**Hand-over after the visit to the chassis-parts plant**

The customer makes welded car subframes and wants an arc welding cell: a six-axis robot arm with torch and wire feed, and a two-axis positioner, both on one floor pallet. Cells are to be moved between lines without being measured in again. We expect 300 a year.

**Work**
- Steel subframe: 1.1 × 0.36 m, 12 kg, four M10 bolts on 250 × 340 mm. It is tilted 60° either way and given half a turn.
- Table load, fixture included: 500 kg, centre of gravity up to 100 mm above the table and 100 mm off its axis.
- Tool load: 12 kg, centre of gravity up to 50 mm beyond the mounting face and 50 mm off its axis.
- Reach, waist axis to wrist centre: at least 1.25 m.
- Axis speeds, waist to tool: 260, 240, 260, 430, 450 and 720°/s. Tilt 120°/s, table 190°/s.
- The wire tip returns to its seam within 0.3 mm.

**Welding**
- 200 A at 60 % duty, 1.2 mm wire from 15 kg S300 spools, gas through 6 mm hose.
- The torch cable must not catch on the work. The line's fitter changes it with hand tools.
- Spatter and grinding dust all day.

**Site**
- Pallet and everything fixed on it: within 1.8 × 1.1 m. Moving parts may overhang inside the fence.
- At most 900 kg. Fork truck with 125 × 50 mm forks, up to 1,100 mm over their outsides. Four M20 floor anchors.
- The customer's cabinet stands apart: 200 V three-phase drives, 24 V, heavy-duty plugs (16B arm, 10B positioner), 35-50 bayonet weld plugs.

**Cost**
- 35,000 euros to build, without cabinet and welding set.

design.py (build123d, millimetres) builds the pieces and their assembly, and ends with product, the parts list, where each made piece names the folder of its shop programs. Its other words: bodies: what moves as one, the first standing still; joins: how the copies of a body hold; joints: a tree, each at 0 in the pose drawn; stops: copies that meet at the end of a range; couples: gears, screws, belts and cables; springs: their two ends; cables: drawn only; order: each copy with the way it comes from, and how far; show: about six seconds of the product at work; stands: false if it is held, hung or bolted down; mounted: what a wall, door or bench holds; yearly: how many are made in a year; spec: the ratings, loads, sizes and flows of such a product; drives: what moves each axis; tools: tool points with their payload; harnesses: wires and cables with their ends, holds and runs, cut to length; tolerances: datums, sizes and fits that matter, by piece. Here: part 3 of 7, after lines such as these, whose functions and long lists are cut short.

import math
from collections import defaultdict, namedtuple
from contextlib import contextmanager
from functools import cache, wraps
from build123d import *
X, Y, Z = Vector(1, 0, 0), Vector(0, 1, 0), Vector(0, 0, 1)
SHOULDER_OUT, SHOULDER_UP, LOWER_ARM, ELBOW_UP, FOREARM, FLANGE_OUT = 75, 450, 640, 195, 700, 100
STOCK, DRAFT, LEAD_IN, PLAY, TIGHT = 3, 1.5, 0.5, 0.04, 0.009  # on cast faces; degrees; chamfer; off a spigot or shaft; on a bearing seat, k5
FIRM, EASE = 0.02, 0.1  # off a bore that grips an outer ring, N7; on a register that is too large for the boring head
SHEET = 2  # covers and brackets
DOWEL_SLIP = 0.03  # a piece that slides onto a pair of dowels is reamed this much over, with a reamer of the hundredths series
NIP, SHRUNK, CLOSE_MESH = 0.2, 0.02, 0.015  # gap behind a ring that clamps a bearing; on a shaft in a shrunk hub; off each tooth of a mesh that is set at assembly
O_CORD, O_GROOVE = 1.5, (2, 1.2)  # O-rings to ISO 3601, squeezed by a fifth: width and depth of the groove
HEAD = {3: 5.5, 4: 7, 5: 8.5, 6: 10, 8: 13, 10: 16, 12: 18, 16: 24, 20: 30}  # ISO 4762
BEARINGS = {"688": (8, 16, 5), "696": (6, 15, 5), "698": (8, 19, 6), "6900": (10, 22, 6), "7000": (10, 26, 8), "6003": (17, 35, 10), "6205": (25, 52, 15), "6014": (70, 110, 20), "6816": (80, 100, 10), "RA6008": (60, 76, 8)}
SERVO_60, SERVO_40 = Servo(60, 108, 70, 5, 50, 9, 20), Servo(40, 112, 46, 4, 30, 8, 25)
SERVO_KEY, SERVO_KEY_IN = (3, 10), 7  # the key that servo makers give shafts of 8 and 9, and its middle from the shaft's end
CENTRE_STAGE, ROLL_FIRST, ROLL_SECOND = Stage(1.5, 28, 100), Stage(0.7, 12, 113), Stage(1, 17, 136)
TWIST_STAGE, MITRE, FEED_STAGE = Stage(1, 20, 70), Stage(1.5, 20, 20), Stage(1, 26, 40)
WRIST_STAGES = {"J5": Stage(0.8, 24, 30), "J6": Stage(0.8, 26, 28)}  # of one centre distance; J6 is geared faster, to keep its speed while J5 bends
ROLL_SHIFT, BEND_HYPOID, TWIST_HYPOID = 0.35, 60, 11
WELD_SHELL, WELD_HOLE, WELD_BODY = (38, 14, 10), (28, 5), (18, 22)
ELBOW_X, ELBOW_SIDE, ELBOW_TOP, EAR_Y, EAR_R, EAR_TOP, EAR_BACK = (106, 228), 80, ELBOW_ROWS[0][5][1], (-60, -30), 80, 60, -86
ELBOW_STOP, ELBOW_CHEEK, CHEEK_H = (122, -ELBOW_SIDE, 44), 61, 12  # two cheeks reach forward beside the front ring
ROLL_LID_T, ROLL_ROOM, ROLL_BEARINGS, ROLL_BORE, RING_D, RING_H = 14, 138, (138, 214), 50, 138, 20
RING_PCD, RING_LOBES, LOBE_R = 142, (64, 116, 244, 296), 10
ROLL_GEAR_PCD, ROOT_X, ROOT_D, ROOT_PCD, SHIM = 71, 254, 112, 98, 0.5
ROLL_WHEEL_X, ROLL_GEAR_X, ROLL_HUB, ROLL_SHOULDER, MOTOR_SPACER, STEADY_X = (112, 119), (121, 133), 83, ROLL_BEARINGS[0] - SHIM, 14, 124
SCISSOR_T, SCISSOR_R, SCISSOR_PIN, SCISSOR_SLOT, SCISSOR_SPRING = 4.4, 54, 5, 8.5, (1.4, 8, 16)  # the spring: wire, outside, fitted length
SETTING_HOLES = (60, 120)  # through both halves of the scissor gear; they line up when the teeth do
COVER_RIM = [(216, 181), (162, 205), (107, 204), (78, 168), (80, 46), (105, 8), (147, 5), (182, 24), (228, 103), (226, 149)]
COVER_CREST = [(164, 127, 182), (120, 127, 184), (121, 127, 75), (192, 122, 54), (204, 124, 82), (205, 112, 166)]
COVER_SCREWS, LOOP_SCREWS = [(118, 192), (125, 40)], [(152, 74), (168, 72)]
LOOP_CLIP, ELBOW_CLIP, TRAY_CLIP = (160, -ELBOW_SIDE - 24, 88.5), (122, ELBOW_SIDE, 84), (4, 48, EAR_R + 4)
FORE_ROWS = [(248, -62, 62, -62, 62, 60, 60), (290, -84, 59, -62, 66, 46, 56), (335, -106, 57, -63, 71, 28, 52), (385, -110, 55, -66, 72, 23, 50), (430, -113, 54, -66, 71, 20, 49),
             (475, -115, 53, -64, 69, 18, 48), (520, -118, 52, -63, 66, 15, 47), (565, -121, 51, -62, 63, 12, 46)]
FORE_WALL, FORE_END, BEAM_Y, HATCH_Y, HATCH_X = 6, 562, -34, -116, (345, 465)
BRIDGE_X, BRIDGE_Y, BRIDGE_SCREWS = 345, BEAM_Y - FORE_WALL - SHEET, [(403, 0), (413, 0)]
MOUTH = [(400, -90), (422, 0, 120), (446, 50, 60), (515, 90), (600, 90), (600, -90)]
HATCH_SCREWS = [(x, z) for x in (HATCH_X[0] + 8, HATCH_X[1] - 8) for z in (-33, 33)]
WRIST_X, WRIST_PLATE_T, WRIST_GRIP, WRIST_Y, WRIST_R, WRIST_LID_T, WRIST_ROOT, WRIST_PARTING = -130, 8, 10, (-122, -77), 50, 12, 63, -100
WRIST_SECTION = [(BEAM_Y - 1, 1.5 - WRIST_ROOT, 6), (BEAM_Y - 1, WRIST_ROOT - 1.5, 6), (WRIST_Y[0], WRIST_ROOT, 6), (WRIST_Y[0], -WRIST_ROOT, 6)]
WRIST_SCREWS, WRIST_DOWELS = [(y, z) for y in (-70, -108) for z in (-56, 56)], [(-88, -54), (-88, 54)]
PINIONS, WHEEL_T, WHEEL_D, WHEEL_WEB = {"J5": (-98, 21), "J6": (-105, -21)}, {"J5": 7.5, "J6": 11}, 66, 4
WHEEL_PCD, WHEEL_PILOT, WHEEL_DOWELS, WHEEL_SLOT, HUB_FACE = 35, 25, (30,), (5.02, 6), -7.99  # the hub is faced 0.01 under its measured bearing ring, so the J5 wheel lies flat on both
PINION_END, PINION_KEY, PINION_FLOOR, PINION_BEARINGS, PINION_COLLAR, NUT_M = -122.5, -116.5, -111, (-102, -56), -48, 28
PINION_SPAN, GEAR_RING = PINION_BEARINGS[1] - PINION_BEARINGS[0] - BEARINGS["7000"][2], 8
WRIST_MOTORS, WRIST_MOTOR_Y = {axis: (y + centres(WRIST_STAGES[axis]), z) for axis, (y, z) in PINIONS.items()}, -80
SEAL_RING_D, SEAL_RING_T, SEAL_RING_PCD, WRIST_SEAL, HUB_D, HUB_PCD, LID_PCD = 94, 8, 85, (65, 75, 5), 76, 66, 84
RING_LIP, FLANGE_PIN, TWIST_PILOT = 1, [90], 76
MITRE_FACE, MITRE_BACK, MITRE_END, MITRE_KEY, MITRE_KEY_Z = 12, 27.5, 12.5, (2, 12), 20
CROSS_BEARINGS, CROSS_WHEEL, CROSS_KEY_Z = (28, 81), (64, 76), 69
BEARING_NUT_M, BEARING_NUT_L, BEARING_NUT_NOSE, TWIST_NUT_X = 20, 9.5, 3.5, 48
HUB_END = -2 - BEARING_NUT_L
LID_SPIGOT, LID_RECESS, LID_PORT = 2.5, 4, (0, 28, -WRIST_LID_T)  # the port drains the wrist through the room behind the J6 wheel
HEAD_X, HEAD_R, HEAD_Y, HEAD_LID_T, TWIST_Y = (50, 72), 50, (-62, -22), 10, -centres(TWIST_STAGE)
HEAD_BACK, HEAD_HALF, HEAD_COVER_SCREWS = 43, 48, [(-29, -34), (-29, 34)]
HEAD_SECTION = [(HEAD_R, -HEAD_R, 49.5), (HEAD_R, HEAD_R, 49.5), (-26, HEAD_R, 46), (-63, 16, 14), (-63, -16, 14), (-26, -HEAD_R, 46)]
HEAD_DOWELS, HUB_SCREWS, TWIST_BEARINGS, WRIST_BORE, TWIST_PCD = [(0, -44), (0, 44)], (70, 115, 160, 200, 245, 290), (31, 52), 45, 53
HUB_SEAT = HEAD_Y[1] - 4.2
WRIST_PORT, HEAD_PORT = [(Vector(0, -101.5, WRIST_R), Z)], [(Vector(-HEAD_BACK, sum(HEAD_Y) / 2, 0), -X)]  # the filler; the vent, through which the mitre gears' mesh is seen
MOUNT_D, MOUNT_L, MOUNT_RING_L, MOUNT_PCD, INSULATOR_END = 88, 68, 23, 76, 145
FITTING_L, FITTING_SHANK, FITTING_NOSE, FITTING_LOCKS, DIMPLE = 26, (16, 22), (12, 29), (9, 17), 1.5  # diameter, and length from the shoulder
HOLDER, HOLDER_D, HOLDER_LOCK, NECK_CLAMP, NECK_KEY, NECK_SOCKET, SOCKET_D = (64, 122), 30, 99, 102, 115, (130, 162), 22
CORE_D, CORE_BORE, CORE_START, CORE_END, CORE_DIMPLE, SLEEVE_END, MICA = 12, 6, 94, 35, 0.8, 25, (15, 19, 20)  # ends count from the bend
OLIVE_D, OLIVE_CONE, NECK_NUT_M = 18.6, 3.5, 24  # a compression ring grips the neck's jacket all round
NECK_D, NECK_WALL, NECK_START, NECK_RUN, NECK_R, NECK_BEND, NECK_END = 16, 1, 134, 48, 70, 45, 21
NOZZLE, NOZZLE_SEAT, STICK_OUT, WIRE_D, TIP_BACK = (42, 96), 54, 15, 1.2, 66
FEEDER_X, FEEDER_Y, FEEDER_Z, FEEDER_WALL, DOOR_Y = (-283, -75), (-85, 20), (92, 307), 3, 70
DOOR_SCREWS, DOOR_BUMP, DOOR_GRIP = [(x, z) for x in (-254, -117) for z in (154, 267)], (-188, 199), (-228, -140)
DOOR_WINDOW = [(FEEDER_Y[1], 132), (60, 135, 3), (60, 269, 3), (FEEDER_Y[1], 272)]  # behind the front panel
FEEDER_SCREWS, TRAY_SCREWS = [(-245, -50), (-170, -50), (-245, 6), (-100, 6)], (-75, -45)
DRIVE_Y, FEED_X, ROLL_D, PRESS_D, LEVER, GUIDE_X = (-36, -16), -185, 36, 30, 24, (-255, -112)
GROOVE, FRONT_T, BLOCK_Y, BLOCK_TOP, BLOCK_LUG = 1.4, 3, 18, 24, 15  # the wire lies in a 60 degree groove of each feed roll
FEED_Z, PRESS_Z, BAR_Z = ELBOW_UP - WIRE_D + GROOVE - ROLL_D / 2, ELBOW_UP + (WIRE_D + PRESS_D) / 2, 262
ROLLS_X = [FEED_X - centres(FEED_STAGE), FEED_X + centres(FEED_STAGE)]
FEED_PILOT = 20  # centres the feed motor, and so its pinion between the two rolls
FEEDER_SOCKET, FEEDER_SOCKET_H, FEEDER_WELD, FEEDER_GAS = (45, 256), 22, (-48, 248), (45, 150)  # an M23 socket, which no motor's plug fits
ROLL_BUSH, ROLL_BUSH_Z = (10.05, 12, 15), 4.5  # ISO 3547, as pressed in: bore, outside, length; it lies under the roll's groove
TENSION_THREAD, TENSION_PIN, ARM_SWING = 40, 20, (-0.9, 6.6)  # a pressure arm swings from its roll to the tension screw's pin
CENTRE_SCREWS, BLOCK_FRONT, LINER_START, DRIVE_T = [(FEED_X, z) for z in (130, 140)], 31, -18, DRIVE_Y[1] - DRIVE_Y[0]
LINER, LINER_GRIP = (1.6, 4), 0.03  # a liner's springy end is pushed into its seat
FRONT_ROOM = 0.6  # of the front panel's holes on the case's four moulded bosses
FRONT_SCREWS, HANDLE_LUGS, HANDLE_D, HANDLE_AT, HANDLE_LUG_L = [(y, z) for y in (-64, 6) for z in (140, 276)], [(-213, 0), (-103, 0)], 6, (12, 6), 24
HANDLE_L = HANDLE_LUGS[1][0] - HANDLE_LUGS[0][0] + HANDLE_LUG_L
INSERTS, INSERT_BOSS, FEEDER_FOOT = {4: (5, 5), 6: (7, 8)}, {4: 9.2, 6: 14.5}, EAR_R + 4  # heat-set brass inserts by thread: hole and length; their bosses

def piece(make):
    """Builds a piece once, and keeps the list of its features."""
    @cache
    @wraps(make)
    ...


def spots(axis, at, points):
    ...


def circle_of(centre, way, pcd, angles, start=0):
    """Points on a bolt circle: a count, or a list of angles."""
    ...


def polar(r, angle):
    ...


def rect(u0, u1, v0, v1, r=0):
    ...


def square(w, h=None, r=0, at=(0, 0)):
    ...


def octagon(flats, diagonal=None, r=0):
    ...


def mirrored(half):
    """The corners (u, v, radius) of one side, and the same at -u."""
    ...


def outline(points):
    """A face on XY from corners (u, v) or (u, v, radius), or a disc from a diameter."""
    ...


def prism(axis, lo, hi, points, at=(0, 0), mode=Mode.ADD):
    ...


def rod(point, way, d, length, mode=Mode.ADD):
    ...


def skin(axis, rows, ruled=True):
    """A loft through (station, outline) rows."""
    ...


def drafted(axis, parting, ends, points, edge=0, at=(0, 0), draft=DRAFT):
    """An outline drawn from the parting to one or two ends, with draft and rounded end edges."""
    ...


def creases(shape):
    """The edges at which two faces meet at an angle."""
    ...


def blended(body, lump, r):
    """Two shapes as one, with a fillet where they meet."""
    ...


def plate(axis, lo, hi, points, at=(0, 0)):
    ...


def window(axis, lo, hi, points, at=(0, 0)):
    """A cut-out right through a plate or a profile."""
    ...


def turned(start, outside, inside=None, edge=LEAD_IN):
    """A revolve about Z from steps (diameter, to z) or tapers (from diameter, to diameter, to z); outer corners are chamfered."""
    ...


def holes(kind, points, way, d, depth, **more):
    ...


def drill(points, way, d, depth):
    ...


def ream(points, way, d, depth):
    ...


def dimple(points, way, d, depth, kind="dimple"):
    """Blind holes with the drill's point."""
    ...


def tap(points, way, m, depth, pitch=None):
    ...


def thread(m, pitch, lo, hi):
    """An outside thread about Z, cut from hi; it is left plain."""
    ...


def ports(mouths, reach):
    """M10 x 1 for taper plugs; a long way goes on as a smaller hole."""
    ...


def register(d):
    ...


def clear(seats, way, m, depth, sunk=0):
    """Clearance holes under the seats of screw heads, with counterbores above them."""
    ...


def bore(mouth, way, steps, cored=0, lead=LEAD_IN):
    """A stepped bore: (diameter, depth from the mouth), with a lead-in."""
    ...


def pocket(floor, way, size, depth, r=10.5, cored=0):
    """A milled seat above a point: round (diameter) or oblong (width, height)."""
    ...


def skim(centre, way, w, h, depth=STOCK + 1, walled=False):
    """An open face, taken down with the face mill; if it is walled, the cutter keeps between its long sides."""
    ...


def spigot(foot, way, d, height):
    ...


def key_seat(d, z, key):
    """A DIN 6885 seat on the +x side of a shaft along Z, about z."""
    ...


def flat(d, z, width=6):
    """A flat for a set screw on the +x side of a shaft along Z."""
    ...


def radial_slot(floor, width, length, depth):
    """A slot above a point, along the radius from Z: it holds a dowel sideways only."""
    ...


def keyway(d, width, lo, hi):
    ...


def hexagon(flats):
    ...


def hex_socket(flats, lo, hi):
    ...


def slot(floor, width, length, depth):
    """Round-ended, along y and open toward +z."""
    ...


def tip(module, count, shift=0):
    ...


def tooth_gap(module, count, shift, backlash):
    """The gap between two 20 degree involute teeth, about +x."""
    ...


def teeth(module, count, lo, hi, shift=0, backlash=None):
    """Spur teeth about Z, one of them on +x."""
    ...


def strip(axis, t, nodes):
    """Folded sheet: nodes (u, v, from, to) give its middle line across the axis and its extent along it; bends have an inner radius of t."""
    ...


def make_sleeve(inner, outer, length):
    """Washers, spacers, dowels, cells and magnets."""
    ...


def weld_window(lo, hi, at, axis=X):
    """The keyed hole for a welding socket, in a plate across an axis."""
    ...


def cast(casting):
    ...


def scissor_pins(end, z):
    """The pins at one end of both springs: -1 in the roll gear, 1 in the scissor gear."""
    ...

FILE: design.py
@piece
def make_roll_gear():
    stage, (lo, hi) = ROLL_SECOND, ROLL_GEAR_X
    with BuildPart() as gear:
        turned(lo, [(tip(stage.module, stage.wheel), hi), (ROLL_HUB - PLAY, ROLL_SHOULDER)], [(60.02, ROLL_SHOULDER)], edge=0.3)
        clear(circle_of((0, 0, ROLL_SHOULDER - 9), Z, ROLL_GEAR_PCD, 6), -Z, 4, 9, ROLL_SHOULDER - 9 - lo)
        for side in (1, -1):
            slot((side * SCISSOR_R, 0, hi - SCISSOR_SLOT), SCISSOR_SLOT, 30, SCISSOR_SLOT)
        drill(scissor_pins(-1, lo), -Z, SCISSOR_PIN, hi - lo - SCISSOR_SLOT)
        ream(circle_of(Z * hi, Z, 2 * SCISSOR_R, SETTING_HOLES), Z, SCISSOR_PIN, hi - lo)
        teeth(stage.module, stage.wheel, lo, hi)
    return gear.part


@piece
def make_scissor_gear():
    """Two springs turn it against the roll gear with 10 N m, twice the torch's moment, so that the pinion's teeth are held on both flanks."""
    stage, lo, hi = ROLL_SECOND, ROLL_GEAR_X[1], ROLL_GEAR_X[1] + SCISSOR_T
    with BuildPart() as gear:
        turned(lo, [(tip(stage.module, stage.wheel), hi)], [(ROLL_HUB, hi)], edge=0.3)
        drill(scissor_pins(1, hi), Z, SCISSOR_PIN, SCISSOR_T)
        ream(circle_of(Z * hi, Z, 2 * SCISSOR_R, SETTING_HOLES), Z, SCISSOR_PIN, SCISSOR_T)
        teeth(stage.module, stage.wheel, lo, hi)
    return gear.part


@piece
def make_roll_countershaft():
    stage, lo, hi = ROLL_SECOND, ROLL_GEAR_X[0] - 1, ROLL_ROOM - 1
    with BuildPart() as shaft:
        turned(100, [(10 + TIGHT, 106), (14 + SHRUNK, lo), (tip(stage.module, stage.pinion), hi), (13.5, ROLL_ROOM), (10 + TIGHT, ROLL_ROOM + 6)], edge=0.3)
        key_seat(14, 113.5, (5, 12))
        teeth(stage.module, stage.pinion, lo, hi)
    return shaft.part


@piece
def make_roll_wheel():
    stage, (lo, hi) = ROLL_FIRST, ROLL_WHEEL_X
    with BuildPart() as wheel:  # shrunk on: the fit carries the reversing torque, the key only backs it up
        turned(lo - 5, [(26, lo), (tip(stage.module, stage.wheel, -ROLL_SHIFT), hi), (26, hi + 1)], [(14, hi + 1)], edge=0.3)
        keyway(14, 5, lo - 5, hi + 1)
        teeth(stage.module, stage.wheel, lo, hi, -ROLL_SHIFT)
    return wheel.part


@piece
def make_roll_pinion():
    stage = ROLL_FIRST
    over = tip(stage.module, stage.pinion, ROLL_SHIFT)
    with BuildPart() as pinion:  # in the motor's frame; its end runs in a bearing of the housing, and the neck lets the hob run out
        turned(-51.5, [(5.99, -42), (over, -34), (7, -26.5), (over, 18, -22), (18, -5)], [(0, -SERVO_60.reach - 2), (SERVO_60.shaft, -5)], edge=0.2)
        drill([(9, 0, 0.5 - SERVO_60.reach)], X, 4, 6)  # the slotting tool runs out into it
        keyway(SERVO_60.shaft, SERVO_KEY[0], 0.5 - SERVO_60.reach, -5)
        teeth(stage.module, stage.pinion, -42, -34, ROLL_SHIFT)
    return pinion.part


@piece
def make_motor_spacer():
    servo = SERVO_60
    with BuildPart() as spacer:  # in the roll motor's frame
        plate(Z, -MOTOR_SPACER, 0, square(servo.square, r=4))
        spigot((0, 0, -MOTOR_SPACER), -Z, servo.pilot - PLAY, 2.5)
        bore((0, 0, 0), Z, [(servo.pilot, 3), (28, MOTOR_SPACER + 2.5)])
        clear(circle_of((0, 0, 0), Z, servo.pcd, 4, 45), Z, servo.m, MOTOR_SPACER)
    return spacer.part


@piece
def make_front_ring():
    r, (y, z) = RING_D / 2, polar(RING_PCD / 2, RING_LOBES[0])
    lobe = [(r, 22, 56), (y + LOBE_R + 5, z - 16, 20), (y + LOBE_R - 1, z + LOBE_R + 2, LOBE_R), (12, r + 2, 20)]
    with BuildPart() as ring:
        plate(Z, 0, RING_H, mirrored([(u, -v, blend) for u, v, blend in lobe[::-1]] + lobe))
        spigot(ORIGIN, -Z, 100 - FIRM - EASE, 3.5)
        bore(Z * RING_H, Z, [(ROOT_D + 3, 10), (100, RING_H - 1), (93, RING_H + 3.5)])
        for side in (-1, 1):  # over the housing's cheeks
            pocket((side * (ELBOW_CHEEK + 14.5), 0, CHEEK_H + 0.5), -Z, (30, 110), CHEEK_H + 0.5)
        clear(circle_of(Z * (RING_H - 7), Z, RING_PCD, RING_LOBES), Z, 6, RING_H - 7, 7)
    return ring.part


def cover_hull(inset):
    middle = Vector(153, ELBOW_SIDE, 108)
    shrunk = lambda p, by=inset: middle + Vector(*(c * (1 - by / reach) for c, reach in zip(Vector(p) - middle, (64, 42, 88))))
    with BuildPart() as hull:
        ConvexPolyhedron([shrunk(p) for p in spots(Y, ELBOW_SIDE, COVER_RIM) + COVER_CREST] + [shrunk(p, inset + 0.3) for p in spots(Y, ELBOW_SIDE + 8, COVER_RIM)])
    return hull.part


def cover_outside():
    with BuildPart() as outside:
        add(cover_hull(0))
        for at in COVER_SCREWS:
            add(drafted(Y, 135, [ELBOW_SIDE + 3], 9, at=at, draft=0.8), mode=Mode.SUBTRACT)
    return outside.part


def cover_room():
    with BuildPart() as room:
        add(cover_hull(3))
        for at in COVER_SCREWS:
            add(drafted(Y, 140, [ELBOW_SIDE], 14, at=at, draft=0.6), mode=Mode.SUBTRACT)
        prism(X, 70, 112, [(ELBOW_SIDE, 74), (ELBOW_SIDE + 30, 76, 10), (ELBOW_SIDE + 30, 132, 10), (ELBOW_SIDE, 134)])  # the harness leaves here
    return room.part


@piece
def make_elbow_cover():
    with BuildPart() as cover:
        add(cover_outside())
        add(cover_room(), mode=Mode.SUBTRACT)
        clear(spots(Y, ELBOW_SIDE + 3, COVER_SCREWS), Y, 4, 3)
    return cover.part


@piece
def make_loop_bracket():
    with BuildPart() as bracket:
        strip(X, 3, [(-ELBOW_SIDE - 1.5, *row) for row in ((28, 196, 218), (62, 144, 256), (76, 144, 236), (80, 144, 176), (87, 144, 176))] + [(-ELBOW_SIDE - 36, 87, 144, 176)])
        drill(spots(Y, -ELBOW_SIDE - 3, [(213, 35), (227, 47), (245, 61)]), -Y, 6, 3)  # for cable ties
        clear(spots(Y, -ELBOW_SIDE - 3, LOOP_SCREWS), -Y, 5, 3)
        clear([LOOP_CLIP], Z, 6, 3)
    return bracket.part


# ======== Forearm
def fore_section(y0, y1, z0, z1, beam_r, conduit_r, wall=0):
    return [(y0 + wall, z0 + wall, beam_r - wall), (y1 - wall, z0 + wall, conduit_r - wall), (y1 - wall, z1 - wall, conduit_r - wall), (y0 + wall, z1 - wall, beam_r - wall)]


def forearm_casting():
    with BuildPart() as body:
        add(skin(X, [(x, fore_section(*row)) for x, *row in FORE_ROWS], ruled=False))
        prism(Y, BEAM_Y, 100, MOUTH, mode=Mode.SUBTRACT)
        add(drafted(Y, -95, [HATCH_Y - STOCK], rect(HATCH_X[0] - 2, HATCH_X[1] + 2, -43, 43, 10), draft=3))
    with BuildPart() as core:
        add(skin(X, [(x, fore_section(*row, FORE_WALL)) for x, *row in FORE_ROWS], ruled=False))
        prism(X, 274, FORE_END - 20, square(400), mode=Mode.INTERSECT)
        prism(Y, BEAM_Y - FORE_WALL, BEAM_Y, rect(395, 600, -90, 90), mode=Mode.SUBTRACT)
        for at in HATCH_SCREWS:
            prism(Y, -130, -102, 18, at, Mode.SUBTRACT)
        prism(X, 225, 280, ROLL_BORE + 8)
        prism(X, FORE_END - 30, FORE_END + 28, square(52, 92, 6, (WRIST_MOTOR_Y, 0)))
        prism(Y, -145, -90, rect(HATCH_X[0] + 16, HATCH_X[1] - 16, -30, 30, 10))
    return body.part, core.part


@piece
def make_forearm():
    with BuildPart() as arm:
        cast(forearm_casting)
        skim((ROOT_X - 3, 0, 0), -X, 140, 136)
        bore((ROOT_X - 3, 0, 0), -X, [(register(ROOT_D), 3)], cored=ROLL_BORE + 8)
        tap(circle_of((ROOT_X, 0, 0), X, ROOT_PCD, 8), -X, 6, 14)
        skim((FORE_END, -78, 0), X, 96, 134)
        tap(spots(X, FORE_END, WRIST_SCREWS), X, 6, 14)
        ream(spots(X, FORE_END, WRIST_DOWELS), X, 5, 7)
        pocket((sum(HATCH_X) / 2, HATCH_Y, 0), -Y, (128, 90), STOCK + 3)
        tap(spots(Y, HATCH_Y, HATCH_SCREWS), -Y, 4, 10)
        holes("counterbore", [(292, 60, -14)], Y, 14, 4)  # for the user's dress pack
        tap([(292, 56, -14)], Y, 6, 8)
        tap([(535, BEAM_Y, -38)], Y, 6, FORE_WALL)
        tap(spots(Y, BRIDGE_Y + SHEET, BRIDGE_SCREWS), -Y, 4, FORE_WALL)
    return arm.part


@piece
def make_forearm_hatch():
    with BuildPart() as hatch:
        plate(Y, HATCH_Y - SHEET, HATCH_Y, rect(*HATCH_X, -41, 41, 8))
        clear(spots(Y, HATCH_Y - SHEET, HATCH_SCREWS), -Y, 4, SHEET)
    return hatch.part


@piece
def make_tie_bridge():
    with BuildPart() as bridge:  # on the forearm's inner wall, within reach of the hatch
        plate(Y, BRIDGE_Y, BRIDGE_Y + SHEET, rect(BRIDGE_X - 7, BRIDGE_SCREWS[1][0] + 7, -7, 7, 3))
        window(Y, BRIDGE_Y, BRIDGE_Y + SHEET, square(7, 5, 1), (BRIDGE_X, 0))
        clear(spots(Y, BRIDGE_Y, BRIDGE_SCREWS), -Y, 4, SHEET)
    return bridge.part


# ======== Wrist
@piece
def make_wrist_plate():
    lo = WRIST_X - WRIST_PLATE_T
    with BuildPart() as wall:
        plate(X, lo, WRIST_X, WRIST_SECTION)
        for y, z in WRIST_MOTORS.values():
            bore((lo, y, z), -X, [(SERVO_40.pilot, 3), (23, WRIST_PLATE_T)])
            tap(circle_of((lo, y, z), X, SERVO_40.pcd, 4, 45), -X, 4, WRIST_PLATE_T)
        clear(spots(X, lo, WRIST_SCREWS), -X, 6, WRIST_PLATE_T)
        ream(spots(X, lo, WRIST_DOWELS), -X, 5 + DOWEL_SLIP, WRIST_PLATE_T)
    return wall.part


def wrist_casting():
    """It tapers from the forearm's section to the bend axis; its inner face falls away to let the head swing."""
    rear, corner, inner = WRIST_X - STOCK, WRIST_R * math.tan(math.radians(22.5)), WRIST_Y[1] + STOCK
    half = [(rear - 10, -WRIST_ROOT - 2, 0), (-62, -WRIST_R, 300), (corner, -WRIST_R, 22), (WRIST_R, -corner, 22)]
    with BuildPart() as body:
        add(drafted(Y, WRIST_PARTING, [WRIST_Y[0] - STOCK, BEAM_Y + 5], half + [(x, -z, r) for x, z, r in half[::-1]]))
        prism(Z, -80, 80, [(-160, BEAM_Y - 1), (-121, BEAM_Y - 1, 25), (-72, inner, 50), (80, inner), (80, 0), (-160, 0)], mode=Mode.SUBTRACT)
        prism(X, rear - 20, rear, square(400), mode=Mode.SUBTRACT)
        fillet([edge for edge in creases(body.part) if edge.center().X > rear + 1], 6)
    with BuildPart() as core:
        prism(Y, -150, -50, 62)
    return body.part, core.part


@piece
def make_wrist_housing():
    outer, inner = WRIST_Y
    face = inner - RING_LIP - NIP
    with BuildPart() as housing:
        cast(wrist_casting)
        skim((WRIST_X, -80, 0), -X, 96, 132)
        skim((-38, outer, 0), -Y, 190, 128)
        pocket((0, face, 0), Y, 108, STOCK + 2.5, cored=62)
        bore((0, face, 0), Y, [(76, 8 - RING_LIP - NIP), (71, face - outer)], cored=62)
        tap(circle_of((0, face, 0), Y, SEAL_RING_PCD, 8, 22.5), Y, 3, 7.5)
        tap(circle_of((0, outer, 0), Y, LID_PCD, 6), -Y, 4, 10)
        pocket((PINION_FLOOR, -92, 0), -X, (55, 72), PINION_FLOOR - WRIST_X)
        for y, z in PINIONS.values():
            bore((PINION_FLOOR, y, z), -X, [(NUT_M - 1, PINION_BEARINGS[0] - PINION_FLOOR), (BEARINGS["7000"][1], PINION_COLLAR + SHIM - PINION_FLOOR)], lead=0)
            drill([(PINION_COLLAR, y, z)], -X, 18, 34)
        tap(spots(X, PINION_FLOOR, PINIONS.values()), -X, NUT_M, 7.4, 1)
        clear(spots(X, WRIST_X, WRIST_SCREWS), -X, 6, WRIST_GRIP)
        holes("counterbore", spots(X, 0, WRIST_SCREWS), X, HEAD[6] + 1.5, -WRIST_X - WRIST_GRIP)  # they run out as flutes in the taper
        ream(spots(X, WRIST_X, WRIST_DOWELS), -X, 5 + DOWEL_SLIP, 6)
        ports(WRIST_PORT, 19)
    return housing.part


@piece
def make_wrist_lid():
    room = LID_SPIGOT + LID_RECESS
    with BuildPart() as lid:  # z = 0 lies on the housing, +z inside
        plate(Z, -WRIST_LID_T, 0, octagon(2 * WRIST_R - 4, r=20))
        spigot((0, 0, 0), Z, 71 - PLAY, LID_SPIGOT)
        bore(Z * LID_SPIGOT, Z, [(WHEEL_D + 2, room), (16, room + 5.3), (13, room + 6)], lead=0)
        clear(circle_of(Z * (4 - WRIST_LID_T), Z, LID_PCD, 6), -Z, 4, WRIST_LID_T - 4, 4)
        tap([LID_PORT], -Z, 10, WRIST_LID_T - LID_RECESS, 1)
    return lid.part


@piece
def make_seal_ring():
    with BuildPart() as ring:  # centres on the outer ring of a crossed roller bearing and clamps it, at J5 and J6
        turned(-RING_LIP, [(SEAL_RING_D, SEAL_RING_T)], [(76 + PLAY, 0), (70, SEAL_RING_T - WRIST_SEAL[2]), (WRIST_SEAL[1], SEAL_RING_T)], edge=0.3)
        clear(circle_of((0, 0, 4.5), Z, SEAL_RING_PCD, 8, 22.5), Z, 3, 4.5 + RING_LIP, 3.5)
    return ring.part

@piece
def make_bend_hub():
    with BuildPart() as hub:  # z = 0 is the bearing's face, +z toward the head
        turned(HUB_END, [(WHEEL_PILOT - 0.01, HUB_FACE), (60 + TIGHT, 0), (WRIST_SEAL[0], 9), (HUB_D - PLAY, 17)], [(19, 4), (16, 6), (28, 9), (50, 17)])
        tap([Z * HUB_END], -Z, BEARING_NUT_M, 7.5, 1)
        tap(circle_of(Z * HUB_FACE, Z, WHEEL_PCD, 6), -Z, 4, 10)
        ream(circle_of(Z * HUB_FACE, Z, WHEEL_PCD, WHEEL_DOWELS), -Z, 5, 6)
        tap(circle_of((0, 0, 17), Z, HUB_PCD, HUB_SCREWS), Z, 4, 7)
    return hub.part


@piece
def make_wheel_shim():
    with BuildPart() as shim:  # under the whole back of the J5 wheel; cut in thicknesses from 0.3 to 0.7
        plate(Z, 0, SHIM, WHEEL_D)
        window(Z, 0, SHIM, WHEEL_PILOT + 0.5)
        clear(circle_of(Z * SHIM, Z, WHEEL_PCD, 6), Z, 4, SHIM)
        drill(circle_of(Z * SHIM, Z, WHEEL_PCD, WHEEL_DOWELS), Z, 5.5, SHIM)
    return shim.part


@piece
def make_bearing_nut():
    lo, nose = -BEARING_NUT_L, -BEARING_NUT_NOSE
    with BuildPart() as nut:  # its nose, z = 0, clamps an outer ring; it is tightened before the shaft goes in
        turned(lo, [(BEARING_NUT_M, nose), (18.5, 0)], [(12.2, nose), (16.2, 0)], edge=0.3)
        thread(BEARING_NUT_M, 1, lo, nose)
        hex_socket(12, lo, nose)
    return nut.part


@piece
def make_hypoid_wheel(axis):
    t = WHEEL_T[axis]
    with BuildPart() as wheel:  # its back is z = 0; wheel and pinion end at their pitch faces, without the teeth that stand 1 beyond
        turned(0, [(WHEEL_D, t)], [(WHEEL_PILOT if axis == "J5" else 10, WHEEL_WEB), (49, t)], edge=0.3)
        if axis == "J5":
            clear(circle_of(Z * WHEEL_WEB, Z, WHEEL_PCD, 6), Z, 4, WHEEL_WEB)
            radial_slot(*circle_of(ORIGIN, -Z, WHEEL_PCD, WHEEL_DOWELS), *WHEEL_SLOT, WHEEL_WEB)  # the pilot centres the wheel, and one dowel drives it: 175 MPa of shear at the peak torque
        else:
            turned(WHEEL_WEB, [(20, 12)], [(10, 12)], edge=0)
            keyway(10, 3, 0, 12)
    return wheel.part


@piece
def make_hypoid_pinion():
    with BuildPart() as pinion:
        turned(PINION_END, [(9.98, PINION_BEARINGS[0]), (10 + TIGHT, PINION_COLLAR), (14, PINION_COLLAR + 4), (10, -28), (10, 9.4, -12)], edge=0.3)
        tap([Z * PINION_END], -Z, 4, 10)
        key_seat(10, PINION_KEY, (3, 10))
    return pinion.part


@piece
def make_wrist_pinion(axis):
    stage = WRIST_STAGES[axis]
    with BuildPart() as pinion:  # in the motor's frame
        turned(-25, [(16, -18), (tip(stage.module, stage.pinion), -9.5)], [(SERVO_40.shaft, -9.5)], edge=0.2)
        keyway(SERVO_40.shaft, SERVO_KEY[0], -25, -9.5)
        teeth(stage.module, stage.pinion, -18, -9.5)
    return pinion.part


@piece
def make_wrist_gear(axis):
    stage, end = WRIST_STAGES[axis], PINION_BEARINGS[0] - GEAR_RING
    with BuildPart() as gear:  # a screw in the shaft's end clamps it, both inner rings and the sleeve between them
        turned(-128, [(tip(stage.module, stage.wheel), -120), (18, end)], [(12.5, PINION_END - 0.5), (10, end)], edge=0.2)
        keyway(10, 3, -128, end)
        teeth(stage.module, stage.wheel, -128, -120)
    return gear.part


@piece
def make_bearing_keeper():
    lo, hi = PINION_FLOOR, PINION_BEARINGS[0]
    with BuildPart() as keeper:  # a ring nut: it clamps a pinion's outer rings all round, and takes its thrust of 2.6 kN at most
        turned(lo, [(NUT_M, lo + 6), (25.5, hi)], [(19.3, hi)], edge=0.3)
        thread(NUT_M, 1, lo, lo + 6)
        hex_socket(19, lo, hi)
    return keeper.part


@piece
def make_cross_shaft():
    (front, rear), (seat, back) = CROSS_BEARINGS, CROSS_WHEEL
    with BuildPart() as shaft:  # on the J5 axis, from the mitre gears' apex outward
        turned(MITRE_END, [(8 + TIGHT, front + 6), (10.6, 46), (14, seat - SHIM), (10 + TIGHT, back - 1.5), (8.8, back), (10, rear), (8 + TIGHT, rear + 5)], edge=0.3)
        thread(10, 0.75, back, rear)
        key_seat(10, CROSS_KEY_Z, (3, 10))
        mitre_seat()
    return shaft.part


def mitre_seat():
    """A key drives the gear, and a screw in the shaft's end clamps it, its shim and the inner ring against the shoulder."""
    key_seat(8, MITRE_KEY_Z, MITRE_KEY)
    tap([Z * MITRE_END], -Z, 4, 8)


@piece
def make_mitre_gear():
    """Straight mitre teeth that run toward the apex at the origin."""
    module, count, _ = MITRE
    r, up, down = module * count / 2, module / math.sqrt(2), 1.6 * module / math.sqrt(2)
    back_cone = Plane((0, 0, 2 * r), x_dir=(1, 0, -1), z_dir=(1, 0, 1))
    gap = (back_cone * tooth_gap(module, count * math.sqrt(2), 0, CLOSE_MESH)).outer_wire()
    with BuildPart() as gear:
        revolve(Plane.XZ * outline([(4.01, MITRE_FACE), (0.72 * (r - down), MITRE_FACE), (0.72 * (r + up), 0.72 * (r - up)), (r + up, r - up), (r - 3, r + 3), (9, r + 3), (9, 25), (6.5, 25), (6.5, MITRE_BACK), (4.01, MITRE_BACK)]), Axis.Z)
        with PolarLocations(0, count, 180 / count):
            add(Solid.make_loft([gap.transform_geometry(Matrix([[k, 0, 0, 0], [0, k, 0, 0], [0, 0, k, 0]])) for k in (0.6, 1.1)], True), mode=Mode.SUBTRACT)
        keyway(8, MITRE_KEY[0], MITRE_FACE, MITRE_BACK)
    return gear.part


def head_cheek(inset, front):
    """The side of the head, from its square back to the ring."""
    half = [(inset - HEAD_BACK, inset - HEAD_HALF, 20 - inset), (26, inset - HEAD_HALF, 40), (front, inset - HEAD_HALF + (front - 26) / 3, 6)]
    return half + [(x, -z, r) for x, z, r in half[::-1]]


def head_casting():
    with BuildPart() as body:
        add(drafted(X, HEAD_X[1] + STOCK, [HEAD_X[0]], HEAD_SECTION, 4))
        add(drafted(Y, HEAD_Y[0] - STOCK, [HEAD_Y[1]], head_cheek(0, HEAD_X[0] + 12), 4))
    with BuildPart() as core:
        prism(X, 25, 100, 42)
    return body.part, core.part


@piece
def make_wrist_head():
    front, side = X * HEAD_X[1], Y * HEAD_Y[0]
    with BuildPart() as head:
        cast(head_casting)
        skim(front - Y * 7, X, 120, 106)
        skim(side + X * 15, -Y, 124, 100)
        bore(front, X, [(75, 14), (58, 18), (52, 22)], cored=42)
        bore(front + Y * TWIST_Y, X, [(25, 14), (22, HEAD_X[1] - TWIST_NUT_X), (19, HEAD_X[1] - TWIST_BEARINGS[0]), (15, 48)], lead=0)
        tap([(TWIST_NUT_X, TWIST_Y, 0)], X, BEARING_NUT_M, 9, 1)
        tap(circle_of(front, X, SEAL_RING_PCD, 8, 22.5), X, 3, 8)
        ream(spots(X, HEAD_X[1], HEAD_DOWELS), X, 4, 8)
        bore(side, -Y, [(HUB_D, 2), (56, 34.5)])
        clear(circle_of(Y * HUB_SEAT, Y, HUB_PCD, HUB_SCREWS), Y, 4, HUB_SEAT - HEAD_Y[0] - 2, HEAD_Y[1] - HUB_SEAT)
        tap(spots(Y, HEAD_Y[1], HEAD_COVER_SCREWS), Y, 3, 7)
        ports(HEAD_PORT, 17)
    return head.part


@piece
def make_head_cover():
    with BuildPart() as cover:  # keeps spatter out of the hub's screws, and gives the torch cable a smooth face to slide on
        plate(Y, HEAD_Y[1], HEAD_Y[1] + SHEET, head_cheek(5, HEAD_X[0] - 3))
        clear(spots(Y, HEAD_Y[1] + SHEET, HEAD_COVER_SCREWS), Y, 3, SHEET)
    return cover.part


@piece
def make_head_lid():
    lo, hi = HEAD_X[1], HEAD_X[1] + HEAD_LID_T - RING_LIP - NIP
    with BuildPart() as lid:
        plate(X, lo, hi, [(max(y, HEAD_Y[0]), z, r) for y, z, r in HEAD_SECTION])
        bore((hi, 0, 0), X, [(76, 8 - RING_LIP - NIP), (71, hi - lo)])
        clear(circle_of((hi, 0, 0), X, SEAL_RING_PCD, 8, 22.5), X, 3, hi - lo)
        ream(spots(X, hi, HEAD_DOWELS), X, 4 + DOWEL_SLIP, hi - lo)
    return lid.part


@piece
def make_twist_shaft():
    stage = TWIST_STAGE
    with BuildPart() as shaft:  # graded by tooth thickness after hardening, and picked for 0.03 of backlash in its head
        turned(MITRE_END, [(8 + TIGHT, TWIST_BEARINGS[0] + 6), (10 + TIGHT, TWIST_BEARINGS[1] + 6), (12.5, 59.5), (tip(stage.module, stage.pinion), 70.5)], edge=0.3)
        mitre_seat()
        teeth(stage.module, stage.pinion, 59.5, 70.5, backlash=CLOSE_MESH)
    return shaft.part


@piece
def make_twist_gear():
    stage = TWIST_STAGE
    with BuildPart() as gear:  # its pilot enters the bearing's inner ring, which it clamps against the flange
        turned(51, [(50, 60), (tip(stage.module, stage.wheel), 70), (66, 74), (60, TWIST_PILOT)], [(WRIST_BORE + 2.5, WRIST_BORE, 60), (WRIST_BORE, TWIST_PILOT)], edge=0.3)
        tap(circle_of(Z * TWIST_PILOT, Z, TWIST_PCD, 6, 30), Z, 3, 9)
        ream(circle_of(Z * TWIST_PILOT, Z, TWIST_PCD, 1), Z, 3, 5)
        teeth(stage.module, stage.wheel, 60, 70, backlash=CLOSE_MESH)
    return gear.part


@piece
def make_tool_flange():
    back = TWIST_PILOT + NIP
    with BuildPart() as flange:  # pilot, screws and pin hole in the manner of ISO 9409-1, whose own circles leave no room for the passage
        turned(back, [(60 + TIGHT, 82), (WRIST_SEAL[0], 91), (HUB_D - PLAY, FLANGE_OUT)], [(WRIST_BORE, FLANGE_OUT)], edge=0.3)
        clear(circle_of((0, 0, 93), Z, TWIST_PCD, 6, 30), Z, 3, 93 - back, 7)
        ream(circle_of(Z * back, Z, TWIST_PCD, 1), -Z, 3, 5.5)
        tap(circle_of(Z * FLANGE_OUT, Z, HUB_PCD, 6), Z, 4, 8)
        ream(circle_of(Z * FLANGE_OUT, Z, HUB_PCD, FLANGE_PIN), Z, 4, 5)
    return flange.part


# ======== Torch
def ring_lead_in(mouth, way):
    """A cone that leads the O-ring of a cable end into its bore."""
    dimple([mouth - way * FITTING_SHANK[1]], way, FITTING_NOSE[0] + 2, 1.5)


def cable_locks(r):
    """In line with the set screws that hold the cable, which are reached from outside."""
    return [Vector(-r, 0, HOLDER[0] + z) for z in FITTING_LOCKS]


@piece
def make_torch_mount():
    with BuildPart() as mount:
        turned(-6, [(MOUNT_D, MOUNT_L)], [(HUB_D, 0), (48, MOUNT_L - 6), (56, MOUNT_L)], edge=1)
        clear(circle_of((0, 0, 44), Z, HUB_PCD, 6), Z, 4, 44, MOUNT_L - 44)
        ream(circle_of((0, 0, 0), Z, HUB_PCD, FLANGE_PIN), -Z, 4 + DOWEL_SLIP, 6)
        tap(circle_of((0, 0, MOUNT_L), Z, MOUNT_PCD, 6, 30), Z, 4, 12)
    return mount.part


@piece
def make_mount_ring():
    end = MOUNT_L + MOUNT_RING_L
    with BuildPart() as ring:
        turned(MOUNT_L - 4, [(56 - PLAY, MOUNT_L), (MOUNT_D + 1, end)], [(44, end)], edge=1)
        clear(circle_of((0, 0, end - 7), Z, MOUNT_PCD, 6, 30), Z, 4, MOUNT_RING_L - 7, 7)
        tap(circle_of((0, 0, end), Z, 60, 3), Z, 5, 13)
        clear(cable_locks((MOUNT_D + 1) / 2), -X, 6, 24)
    return ring.part


@piece
def make_torch_insulator():
    start, r = MOUNT_L + MOUNT_RING_L, HOLDER_D / 2 - 1
    with BuildPart() as boot:
        turned(MOUNT_L, [(44 - PLAY, start), (76, start + 16), (76, 66, start + 20), (50, 46, start + 35), (36, 31, INSULATOR_END)],
               [(HOLDER_D, HOLDER[1]), (NECK_D - 2 * NECK_WALL + 0.2, NECK_SOCKET[0]), (SOCKET_D, INSULATOR_END)], edge=1)
        for way in (-Y, Y):
            tap([way * 38 + Z * HOLDER_LOCK], way, 6, 38 - r)
        clear(cable_locks(22), -X, 6, 22 - r)
        clear([(-38, 0, NECK_CLAMP)], -X, 6, 38 - r)
        clear([(-25, 0, NECK_KEY)], -X, 4, 25 - r)
        clear(circle_of((0, 0, start + 10), Z, 60, 3), Z, 5, 10, 10)
    return boot.part


@piece
def make_neck_holder():
    (lo, hi), (width, depth), (shank, length), r = HOLDER, O_GROOVE, FITTING_SHANK, HOLDER_D / 2
    with BuildPart() as holder:
        turned(lo, [(HOLDER_D + 4, MOUNT_L), (HOLDER_D - PLAY, hi - 1), (HOLDER_D - PLAY, HOLDER_D - 2, hi)], [(shank + 1, shank, lo + LEAD_IN), (shank, lo + length + 0.5), (CORE_D + 0.1, hi - width), (CORE_D + 2 * depth, hi)], edge=0)
        ring_lead_in(Z * lo, -Z)
        tap(cable_locks(r), -X, 6, r - shank / 2 + 1)
        tap([(-r, 0, NECK_CLAMP)], -X, 6, r - CORE_D / 2 + 1)
        tap([(-r, 0, NECK_KEY)], -X, 4, r - CORE_D / 2 + 1)
        for way in (-Y, Y):
            dimple([way * r + Z * HOLDER_LOCK], way, 6.1, DIMPLE)
    return holder.part


@piece
def make_neck_socket():
    (lo, hi), seat = NECK_SOCKET, NECK_D + 0.1
    with BuildPart() as socket:
        turned(lo, [(SOCKET_D - 0.1, INSULATOR_END), (26, hi - 10), (NECK_NUT_M - 2.4, hi - 7), (NECK_NUT_M, hi)], [(seat, hi - OLIVE_CONE), (seat, OLIVE_D, hi)], edge=0.2)
        thread(NECK_NUT_M, 1.5, hi - 7, hi)
    return socket.part


@piece
def make_olive():
    with BuildPart() as olive:  # about the socket's end, as squeezed
        turned(-2.8, [(NECK_D + 0.6, OLIVE_D, 0), (OLIVE_D, NECK_D + 0.6, 2.8)], [(NECK_D, 2.8)], edge=0)
    return olive.part


@piece
def make_neck_nut():
    with BuildPart() as nut:
        turned(-6.5, [(29, 3), (29, 22, 6)], [(NECK_NUT_M, 0.7), (OLIVE_D - 0.5, NECK_D + 0.6, 2.8), (NECK_D + 0.6, 6)], edge=0)
        prism(Z, -6.5, 6, hexagon(27), mode=Mode.INTERSECT)
    return nut.part


NECK_BEND_END = Pos(0, -NECK_R, NECK_START + NECK_RUN) * Rot(NECK_BEND, 0, 0) * Pos(0, NECK_R, 0)


def swan_neck(inner, outer, start, end):
    """A tube along the neck, from z = start to so far past the bend."""
    with BuildPart() as tube:
        with BuildLine() as path:
            run = Line((0, 0, start), (0, 0, NECK_START + NECK_RUN))
            bend = TangentArc(run @ 1, NECK_BEND_END.position, tangent=Z)
            Line(bend @ 1, bend @ 1 + (bend % 1) * end)
        with BuildSketch(Plane.XY.offset(start)):
            Circle(outer / 2)
            Circle(inner / 2, mode=Mode.SUBTRACT)
        sweep(path=path.line)
    return tube.part


@piece
def make_torch_neck():
    with BuildPart() as neck:  # 85 mm2 of copper
        add(swan_neck(CORE_BORE, CORE_D, CORE_START, CORE_END))
        dimple([(-CORE_D / 2, 0, NECK_KEY)], -X, 4.1, CORE_DIMPLE)
    return neck.part


@piece
def make_neck_sleeve():
    return swan_neck(CORE_D + 0.1, NECK_D - 2 * NECK_WALL - 0.1, HOLDER[1], SLEEVE_END)


@piece
def make_neck_jacket():
    """Slid over neck and sleeve while all are straight, and bent with them."""
    return swan_neck(NECK_D - 2 * NECK_WALL, NECK_D, NECK_START, NECK_END)


@piece
def make_neck_collar():
    with BuildPart() as collar:  # the nozzle's insulator clamps its lip on the jacket's end; a mica tube lies between it and the diffuser
        turned(16, [(21, NOZZLE[0])], [(NECK_D + 0.1, NECK_END), (MICA[0], NOZZLE[0] - MICA[2]), (MICA[1] + 0.1, NOZZLE[0])], edge=0.2)
    return collar.part


@piece
def make_neck_liner():
    with BuildPart() as liner:  # takes the wire from the cable's liner to the tip, with the gas flowing round it; its nipple sits in the diffuser
        add(swan_neck(*LINER, HOLDER[0] - FITTING_L, TIP_BACK - 1))
        add(NECK_BEND_END * Pos(0, 0, TIP_BACK - 6) * make_sleeve(LINER[0] + 0.2, 5 + LINER_GRIP, 6))
    return liner.part


@piece
def make_diffuser():
    with BuildPart() as diffuser:  # from the end of the neck's bend
        turned(SLEEVE_END, [(MICA[0] - 0.2, CORE_END + 3), (14, NOZZLE_SEAT), (11, 72)], [(CORE_D + 0.1, CORE_END), (5, 72)], edge=0.3)
        dimple([Z * CORE_END], -Z, 7.5, NOZZLE_SEAT + 4.5 - CORE_END)  # room for the gas round the liner
        thread(14, 1, 44, NOZZLE_SEAT)
        tap([(0, 0, 72)], Z, 6, 7)
        for way in (X, Y):
            drill([way * 5.5 + Z * (NOZZLE_SEAT + 3)], way, 2, 11)
    return diffuser.part


@piece
def make_nozzle_insulator():
    with BuildPart() as bush:
        turned(NOZZLE[0], [(21, NOZZLE[0] + 1), (18, NOZZLE_SEAT)], [(14.2, 45), (14, NOZZLE_SEAT)], edge=0.3)
    return bush.part


@piece
def make_nozzle():
    with BuildPart() as nozzle:
        turned(NOZZLE[0] + 1, [(22, 80), (22, 17, NOZZLE[1])], [(18.2, 46), (17, 82), (17, 14, NOZZLE[1])], edge=0.3)
        tap([Z * 46], -Z, 18, 16, 1)
    return nozzle.part


@piece
def make_contact_tip():
    with BuildPart() as contact:
        turned(TIP_BACK, [(6, 72), (8, 88), (8, 5, 94)], [(3, WIRE_D + 0.15, TIP_BACK + 2), (WIRE_D + 0.15, 94)], edge=0.2)
    return contact.part


# ======== Wire feeder
@piece
def make_feeder_tray():
    with BuildPart() as tray:
        strip(X, 4, [(-70, EAR_R - 22, -262, -54), (-70, EAR_R + 2, -262, -32), (10, EAR_R + 2, -262, -32), (40, EAR_R + 2, -262, 16), (70, EAR_R + 2, -262, 16), (70, EAR_R - 22, -262, 16)])
        clear([(x, sum(EAR_Y) / 2, EAR_R + 4) for x in TRAY_SCREWS], Z, 8, 4)
        clear(spots(Z, EAR_R + 4, FEEDER_SCREWS), Z, 6, 4)
        clear([TRAY_CLIP], Z, 6, 4)
    return tray.part


@piece
def make_feeder_insulator():
    lo, hi = FEEDER_FOOT, FEEDER_Z[0]
    with BuildPart() as sheet:
        plate(Z, lo, hi, rect(-262, -84, -62, 62, 6))
        for x in ROLLS_X:
            window(Z, lo, hi, 14, (x, sum(DRIVE_Y) / 2))
        for at in FEEDER_SCREWS:
            window(Z, lo, hi, INSERT_BOSS[6] + 0.5, at)
    return sheet.part


def feeder_outline(inset=0, top=FEEDER_Z[1], bevel=16):
    (x0, x1), z0, z1 = (FEEDER_X[0] + inset, FEEDER_X[1] - inset), FEEDER_Z[0] + inset, top - inset
    return [(x, z, 4) for x, z in ((x0 + 14, z0), (x1 - 12, z0), (x1, z0 + 12), (x1, z1 - bevel), (x1 - bevel, z1), (x0 + bevel, z1), (x0, z1 - bevel), (x0, z0 + 14))]


def feeder_case_shapes():
    """The outside with the bosses for its inserts, which slides form, and the room in it, with draft."""
    with BuildPart() as outside:
        prism(Y, *FEEDER_Y, feeder_outline())
        fillet(outside.faces().sort_by(Axis.Y)[0].edges(), 3)
        add([drafted(Z, FEEDER_Z[0], [FEEDER_FOOT], INSERT_BOSS[6], at=at) for at in FEEDER_SCREWS])
        add([drafted(X, FEEDER_X[1], [FEEDER_X[1] + FRONT_T], INSERT_BOSS[4], at=at) for at in FRONT_SCREWS])
        add([drafted(Z, FEEDER_Z[1], [FEEDER_Z[1] + FRONT_T], INSERT_BOSS[4], at=at) for at in HANDLE_LUGS])
    room = skin(Y, [(y, feeder_outline(feeder_wall(y))) for y in (FEEDER_Y[0] + FEEDER_WALL, FEEDER_Y[1])])
    return outside.part, room.fillet(FEEDER_WALL / 2, room.faces().sort_by(Axis.Y)[0].edges())


def feeder_wall(y):
    return FEEDER_WALL - (y - DRIVE_Y[0]) / 100


@piece
def make_feeder_case():
    (outside, room), wall = feeder_case_shapes(), FEEDER_WALL + 1
    with BuildPart() as case:
        add(outside)
        add(room, mode=Mode.SUBTRACT)
        clear(spots(Z, FEEDER_Z[0], [(x, sum(DRIVE_Y) / 2) for x in ROLLS_X]), -Z, 6, wall)
        drill([(FEEDER_X[1], 0, ELBOW_UP)], X, 36, wall)
        drill([(FEEDER_X[0], 0, ELBOW_UP)], -X, 13, wall)
        drill(spots(X, FEEDER_X[1], [FEEDER_WELD]), X, WELD_SHELL[0] + 2, wall)
        drill(spots(Z, FEEDER_FOOT, FEEDER_SCREWS), -Z, INSERTS[6][0], INSERTS[6][1] + 1)
        drill(spots(X, FEEDER_X[1] + FRONT_T, FRONT_SCREWS), X, INSERTS[4][0], wall + FRONT_T)
        drill(spots(Z, FEEDER_Z[1] + FRONT_T, HANDLE_LUGS), Z, INSERTS[4][0], wall + FRONT_T)
    return case.part


def feeder_door_shape(inset):
    rows = [(FEEDER_Y[1], inset), (FEEDER_Y[1] + 14 - inset / 2, inset + 0.3), (DOOR_Y - 12 - inset / 2, inset + 0.8, 292, 12), (DOOR_Y - inset, inset + 1.1, 281, 6)]
    left, right = DOOR_GRIP[0] - inset / 2, DOOR_GRIP[1] + inset / 2
    grip = lambda z: [(left, z), (right, z), (right + 30, z + 20), (left - 30, z + 20)]
    with BuildPart() as shape:
        add(skin(Y, [(y, feeder_outline(*sizes)) for y, *sizes in rows]))
        add(skin(Y, [(y, grip(z - 1.4 * inset)) for y, z in ((FEEDER_Y[1] + 4, 318), (DOOR_Y + 1, 272))]), mode=Mode.SUBTRACT)  # finger recess in the top edge
        fillet(shape.faces().sort_by(Axis.Y)[-1].edges(), FEEDER_WALL - inset / 2)
    return blended(shape.part, drafted(Y, DOOR_Y - inset - 1, [DOOR_Y + 18 - inset], 58 - 1.6 * inset, 6 - inset, DOOR_BUMP, 12), 2 + inset)


@piece
def make_feeder_door():
    with BuildPart() as door:
        add(feeder_door_shape(0))
        add(feeder_door_shape(FEEDER_WALL), mode=Mode.SUBTRACT)
        prism(X, FEEDER_X[1] - 5, FEEDER_X[1] + 1, DOOR_WINDOW, mode=Mode.SUBTRACT)
        for at in DOOR_SCREWS:
            prism(Y, DOOR_Y - 6, DOOR_Y - 1, 13, at)
            fillet(door.edges(Select.LAST).filter_by(GeomType.CIRCLE).sort_by(Axis.Y)[-1], 1)
        clear(spots(Y, DOOR_Y - 3.5, DOOR_SCREWS), Y, 4, 2.5, 3.5)
    return door.part


@piece
def make_handle_lug():
    (y, z), half = HANDLE_AT, HANDLE_LUG_L / 2
    with BuildPart() as lug:  # about the top of its boss on the case
        plate(Z, -FRONT_T, 12, rect(-half, half, -8, 20, 2))
        holes("counterbore", [-Z * FRONT_T], -Z, INSERT_BOSS[4] + 0.3, FRONT_T)
        clear([Z * 3], Z, 4, 3, 9)
        drill([(half, y, z)], X, HANDLE_D + 0.1, HANDLE_LUG_L)
        tap([(0, 20, z)], Y, 5, 20 - y - 2)
    return lug.part


@piece
def make_handle_bar():
    with BuildPart() as bar:
        rod(ORIGIN, Z, HANDLE_D, HANDLE_L)
    return bar.part


@piece
def make_feeder_front():
    lo, hi = FEEDER_X[1], FEEDER_X[1] + FRONT_T
    with BuildPart() as panel:
        plate(X, lo, hi, rect(-75, 64, 128, 286, 5))
        window(X, lo, hi, 38, (0, ELBOW_UP))
        drill(spots(X, hi, FRONT_SCREWS), X, INSERT_BOSS[4] + FRONT_ROOM, FRONT_T)
        weld_window(lo, hi, FEEDER_WELD)
        for at, m in ((FEEDER_SOCKET, 20), (FEEDER_GAS, 10)):
            tap(spots(X, hi, [at]), X, m, FRONT_T, 1)
    return panel.part


BAR_SCREWS = [(x + 4 - LEVER + 14 * side, BAR_Z) for x, side in zip(ROLLS_X, (1, -1))]
GUIDE_SCREWS = [(x, ELBOW_UP + z) for x in GUIDE_X for z in (-20, -12)]
FEED_MOTOR_SCREWS = circle_of((FEED_X, DRIVE_Y[0] + 8, FEED_Z), Y, 44, (90, 270))


@piece
def make_drive_plate():
    (back, front), floor = DRIVE_Y, FEEDER_Z[0] + FEEDER_WALL
    with BuildPart() as deck:  # of laminate: it keeps the welding voltage on rolls and blocks from the motor and the tray. Live screws end in blind holes, and the motor's lie deep
        plate(Y, back, front, [(-264, floor, 4), (-104, floor, 4), (-104, 216, 4), (-110, 236, 12), (-110, 276, 4), (-264, 276, 4)])
        bore((FEED_X, front, FEED_Z), Y, [(FEED_PILOT + PLAY, DRIVE_T)])
        clear(FEED_MOTOR_SCREWS, Y, 5, 8, DRIVE_T - 8)
        tap(spots(Y, front, [(x, FEED_Z) for x in ROLLS_X]), Y, 8, 15)
        tap(spots(Y, front, [(x + LEVER, PRESS_Z) for x in ROLLS_X] + BAR_SCREWS), Y, 5, 13)
        tap(spots(Y, front, DOOR_SCREWS + GUIDE_SCREWS + CENTRE_SCREWS), Y, 4, 13)
        tap([(x, sum(DRIVE_Y) / 2, floor) for x in ROLLS_X], -Z, 6, 16)
    return deck.part


@piece
def make_feed_motor():
    with BuildPart() as motor:  # the face is z = 0, the shaft points to +z, the can lies along -y
        prism(Z, -44, 0, square(58, r=14))
        rod((14, -20, -22), -Y, 42, 92)
        spigot((0, 0, 0), Z, FEED_PILOT, 2)
        drill([(0, 0, 2)], Z, 8.1, 30)
        prism(Z, -30, -14, 41, mode=Mode.SUBTRACT)
        tap(circle_of((0, 0, 0), Z, 44, (90, 270)), Z, 5, 12)
    return motor.part


@piece
def make_feed_motor_shaft():
    with BuildPart() as shaft:
        turned(-29.95, [(40, -14.05), (7.98, DRIVE_T + 17)])
        flat(8, DRIVE_T + 13, 8)
    return shaft.part


@piece
def make_feed_hub():
    with BuildPart() as hub:  # from the drive plate's face
        turned(1, [(15.9, 9), (18, 17)], [(8, 17)], edge=0.3)
        tap([(9, 0, 13)], X, 4, 6)
    return hub.part


@piece
def make_feed_pinion():
    stage = FEED_STAGE
    with BuildPart() as pinion:  # a rim of laminate, which insulates the motor's shaft from the rolls
        turned(1, [(tip(stage.module, stage.pinion), 9)], [(16, 9)], edge=0.3)
        teeth(stage.module, stage.pinion, 1, 9)
    return pinion.part


@piece
def make_feed_roll():
    stage = FEED_STAGE
    with BuildPart() as roll:
        turned(0.05, [(18, 1), (tip(stage.module, stage.wheel), 9), (ROLL_D, 15.2), (ROLL_D, ROLL_D - 2 * GROOVE, 16), (ROLL_D - 2 * GROOVE, ROLL_D, 16.8), (ROLL_D, 19.9)], [(ROLL_BUSH[1], 19.9)], edge=0.3)
        teeth(stage.module, stage.wheel, 1, 9)
    return roll.part


@piece
def make_shoulder_screw(d, length, m):
    with BuildPart() as screw:  # ISO 7379; the shoulder stands on z = 0
        turned(-{5: 9.5, 8: 13}[m], [(m, 0), (d, length), (1.6 * d, length + 0.7 * d)], edge=0.2)
        prism(Z, length + 0.3 * d, length + d, [polar(0.29 * d, 60 * k) for k in range(6)], mode=Mode.SUBTRACT)
    return screw.part


@piece
def make_pressure_arm():
    with BuildPart() as arm:  # about its roller, on the drive plate's face
        plate(Y, 0.2, 12, rect(-LEVER - 2, LEVER + 7, -8, 8, 3))
        tap([(0, 12, 0)], Y, 8, 11.8)
        ream([(LEVER, 12, 0)], Y, 6.05, 11.8)
        holes("counterbore", [(4 - LEVER, 6, 8)], Z, 8.5, 3)
    return arm.part


@piece
def make_pressure_roller():
    with BuildPart() as roller:
        turned(0.55, [(PRESS_D, 9)], [(12.1, 3.95), (14.1, 5.55), (12.1, 9)], edge=0.2)
    return roller.part


@piece
def make_roller_stud():
    with BuildPart() as stud:
        turned(-11, [(8, 0), (14, 0.5), (12, 4), (14, 5.5), (12, 9)], edge=0.2)
        prism(Z, 5, 9, hexagon(5), mode=Mode.SUBTRACT)
    return stud.part


@piece
def make_tension_screw():
    with BuildPart() as screw:  # its shoulder, z = 0, bears on the spring, which stays on its pin; six turns back free the wire
        turned(-TENSION_PIN, [(5, 0), (8, TENSION_THREAD), (20, TENSION_THREAD + 8)], edge=0.2)
        with Locations(Z * (TENSION_THREAD + 4)), PolarLocations(10.5, 12):
            Cylinder(1.5, 8, mode=Mode.SUBTRACT)
    return screw.part


@piece
def make_centre_guide():
    foot, top = CENTRE_SCREWS[0][1] - 7, ELBOW_UP + 5
    with BuildPart() as guide:  # reaches round the pinion, and leads the wire from the first pair of rolls to the second
        plate(X, FEED_X - 10, FEED_X + 10, [(y, z, 1) for y, z in ((DRIVE_Y[1], foot), (14, foot), (14, top), (-4, top), (-4, top - 10), (4, top - 10), (4, foot + 24), (DRIVE_Y[1], foot + 24))])
        clear(spots(Y, 14, CENTRE_SCREWS), Y, 4, 14 - DRIVE_Y[1])
        dimple([(FEED_X - 10, 0, ELBOW_UP)], -X, 5, 2)
        drill([(FEED_X - 10, 0, ELBOW_UP)], -X, 2, 20)
    return guide.part


@piece
def make_spring_bar():
    with BuildPart() as bar:
        plate(Y, 0, 14, rect(ROLLS_X[0] - LEVER - 4, ROLLS_X[1] - LEVER + 12, BAR_Z - 6, BAR_Z + 6, 2))
        clear(spots(Y, 14, BAR_SCREWS), Y, 5, 14)
        tap([(x + 4 - LEVER, 6, BAR_Z - 6) for x in ROLLS_X], -Z, 8, 12)
    return bar.part
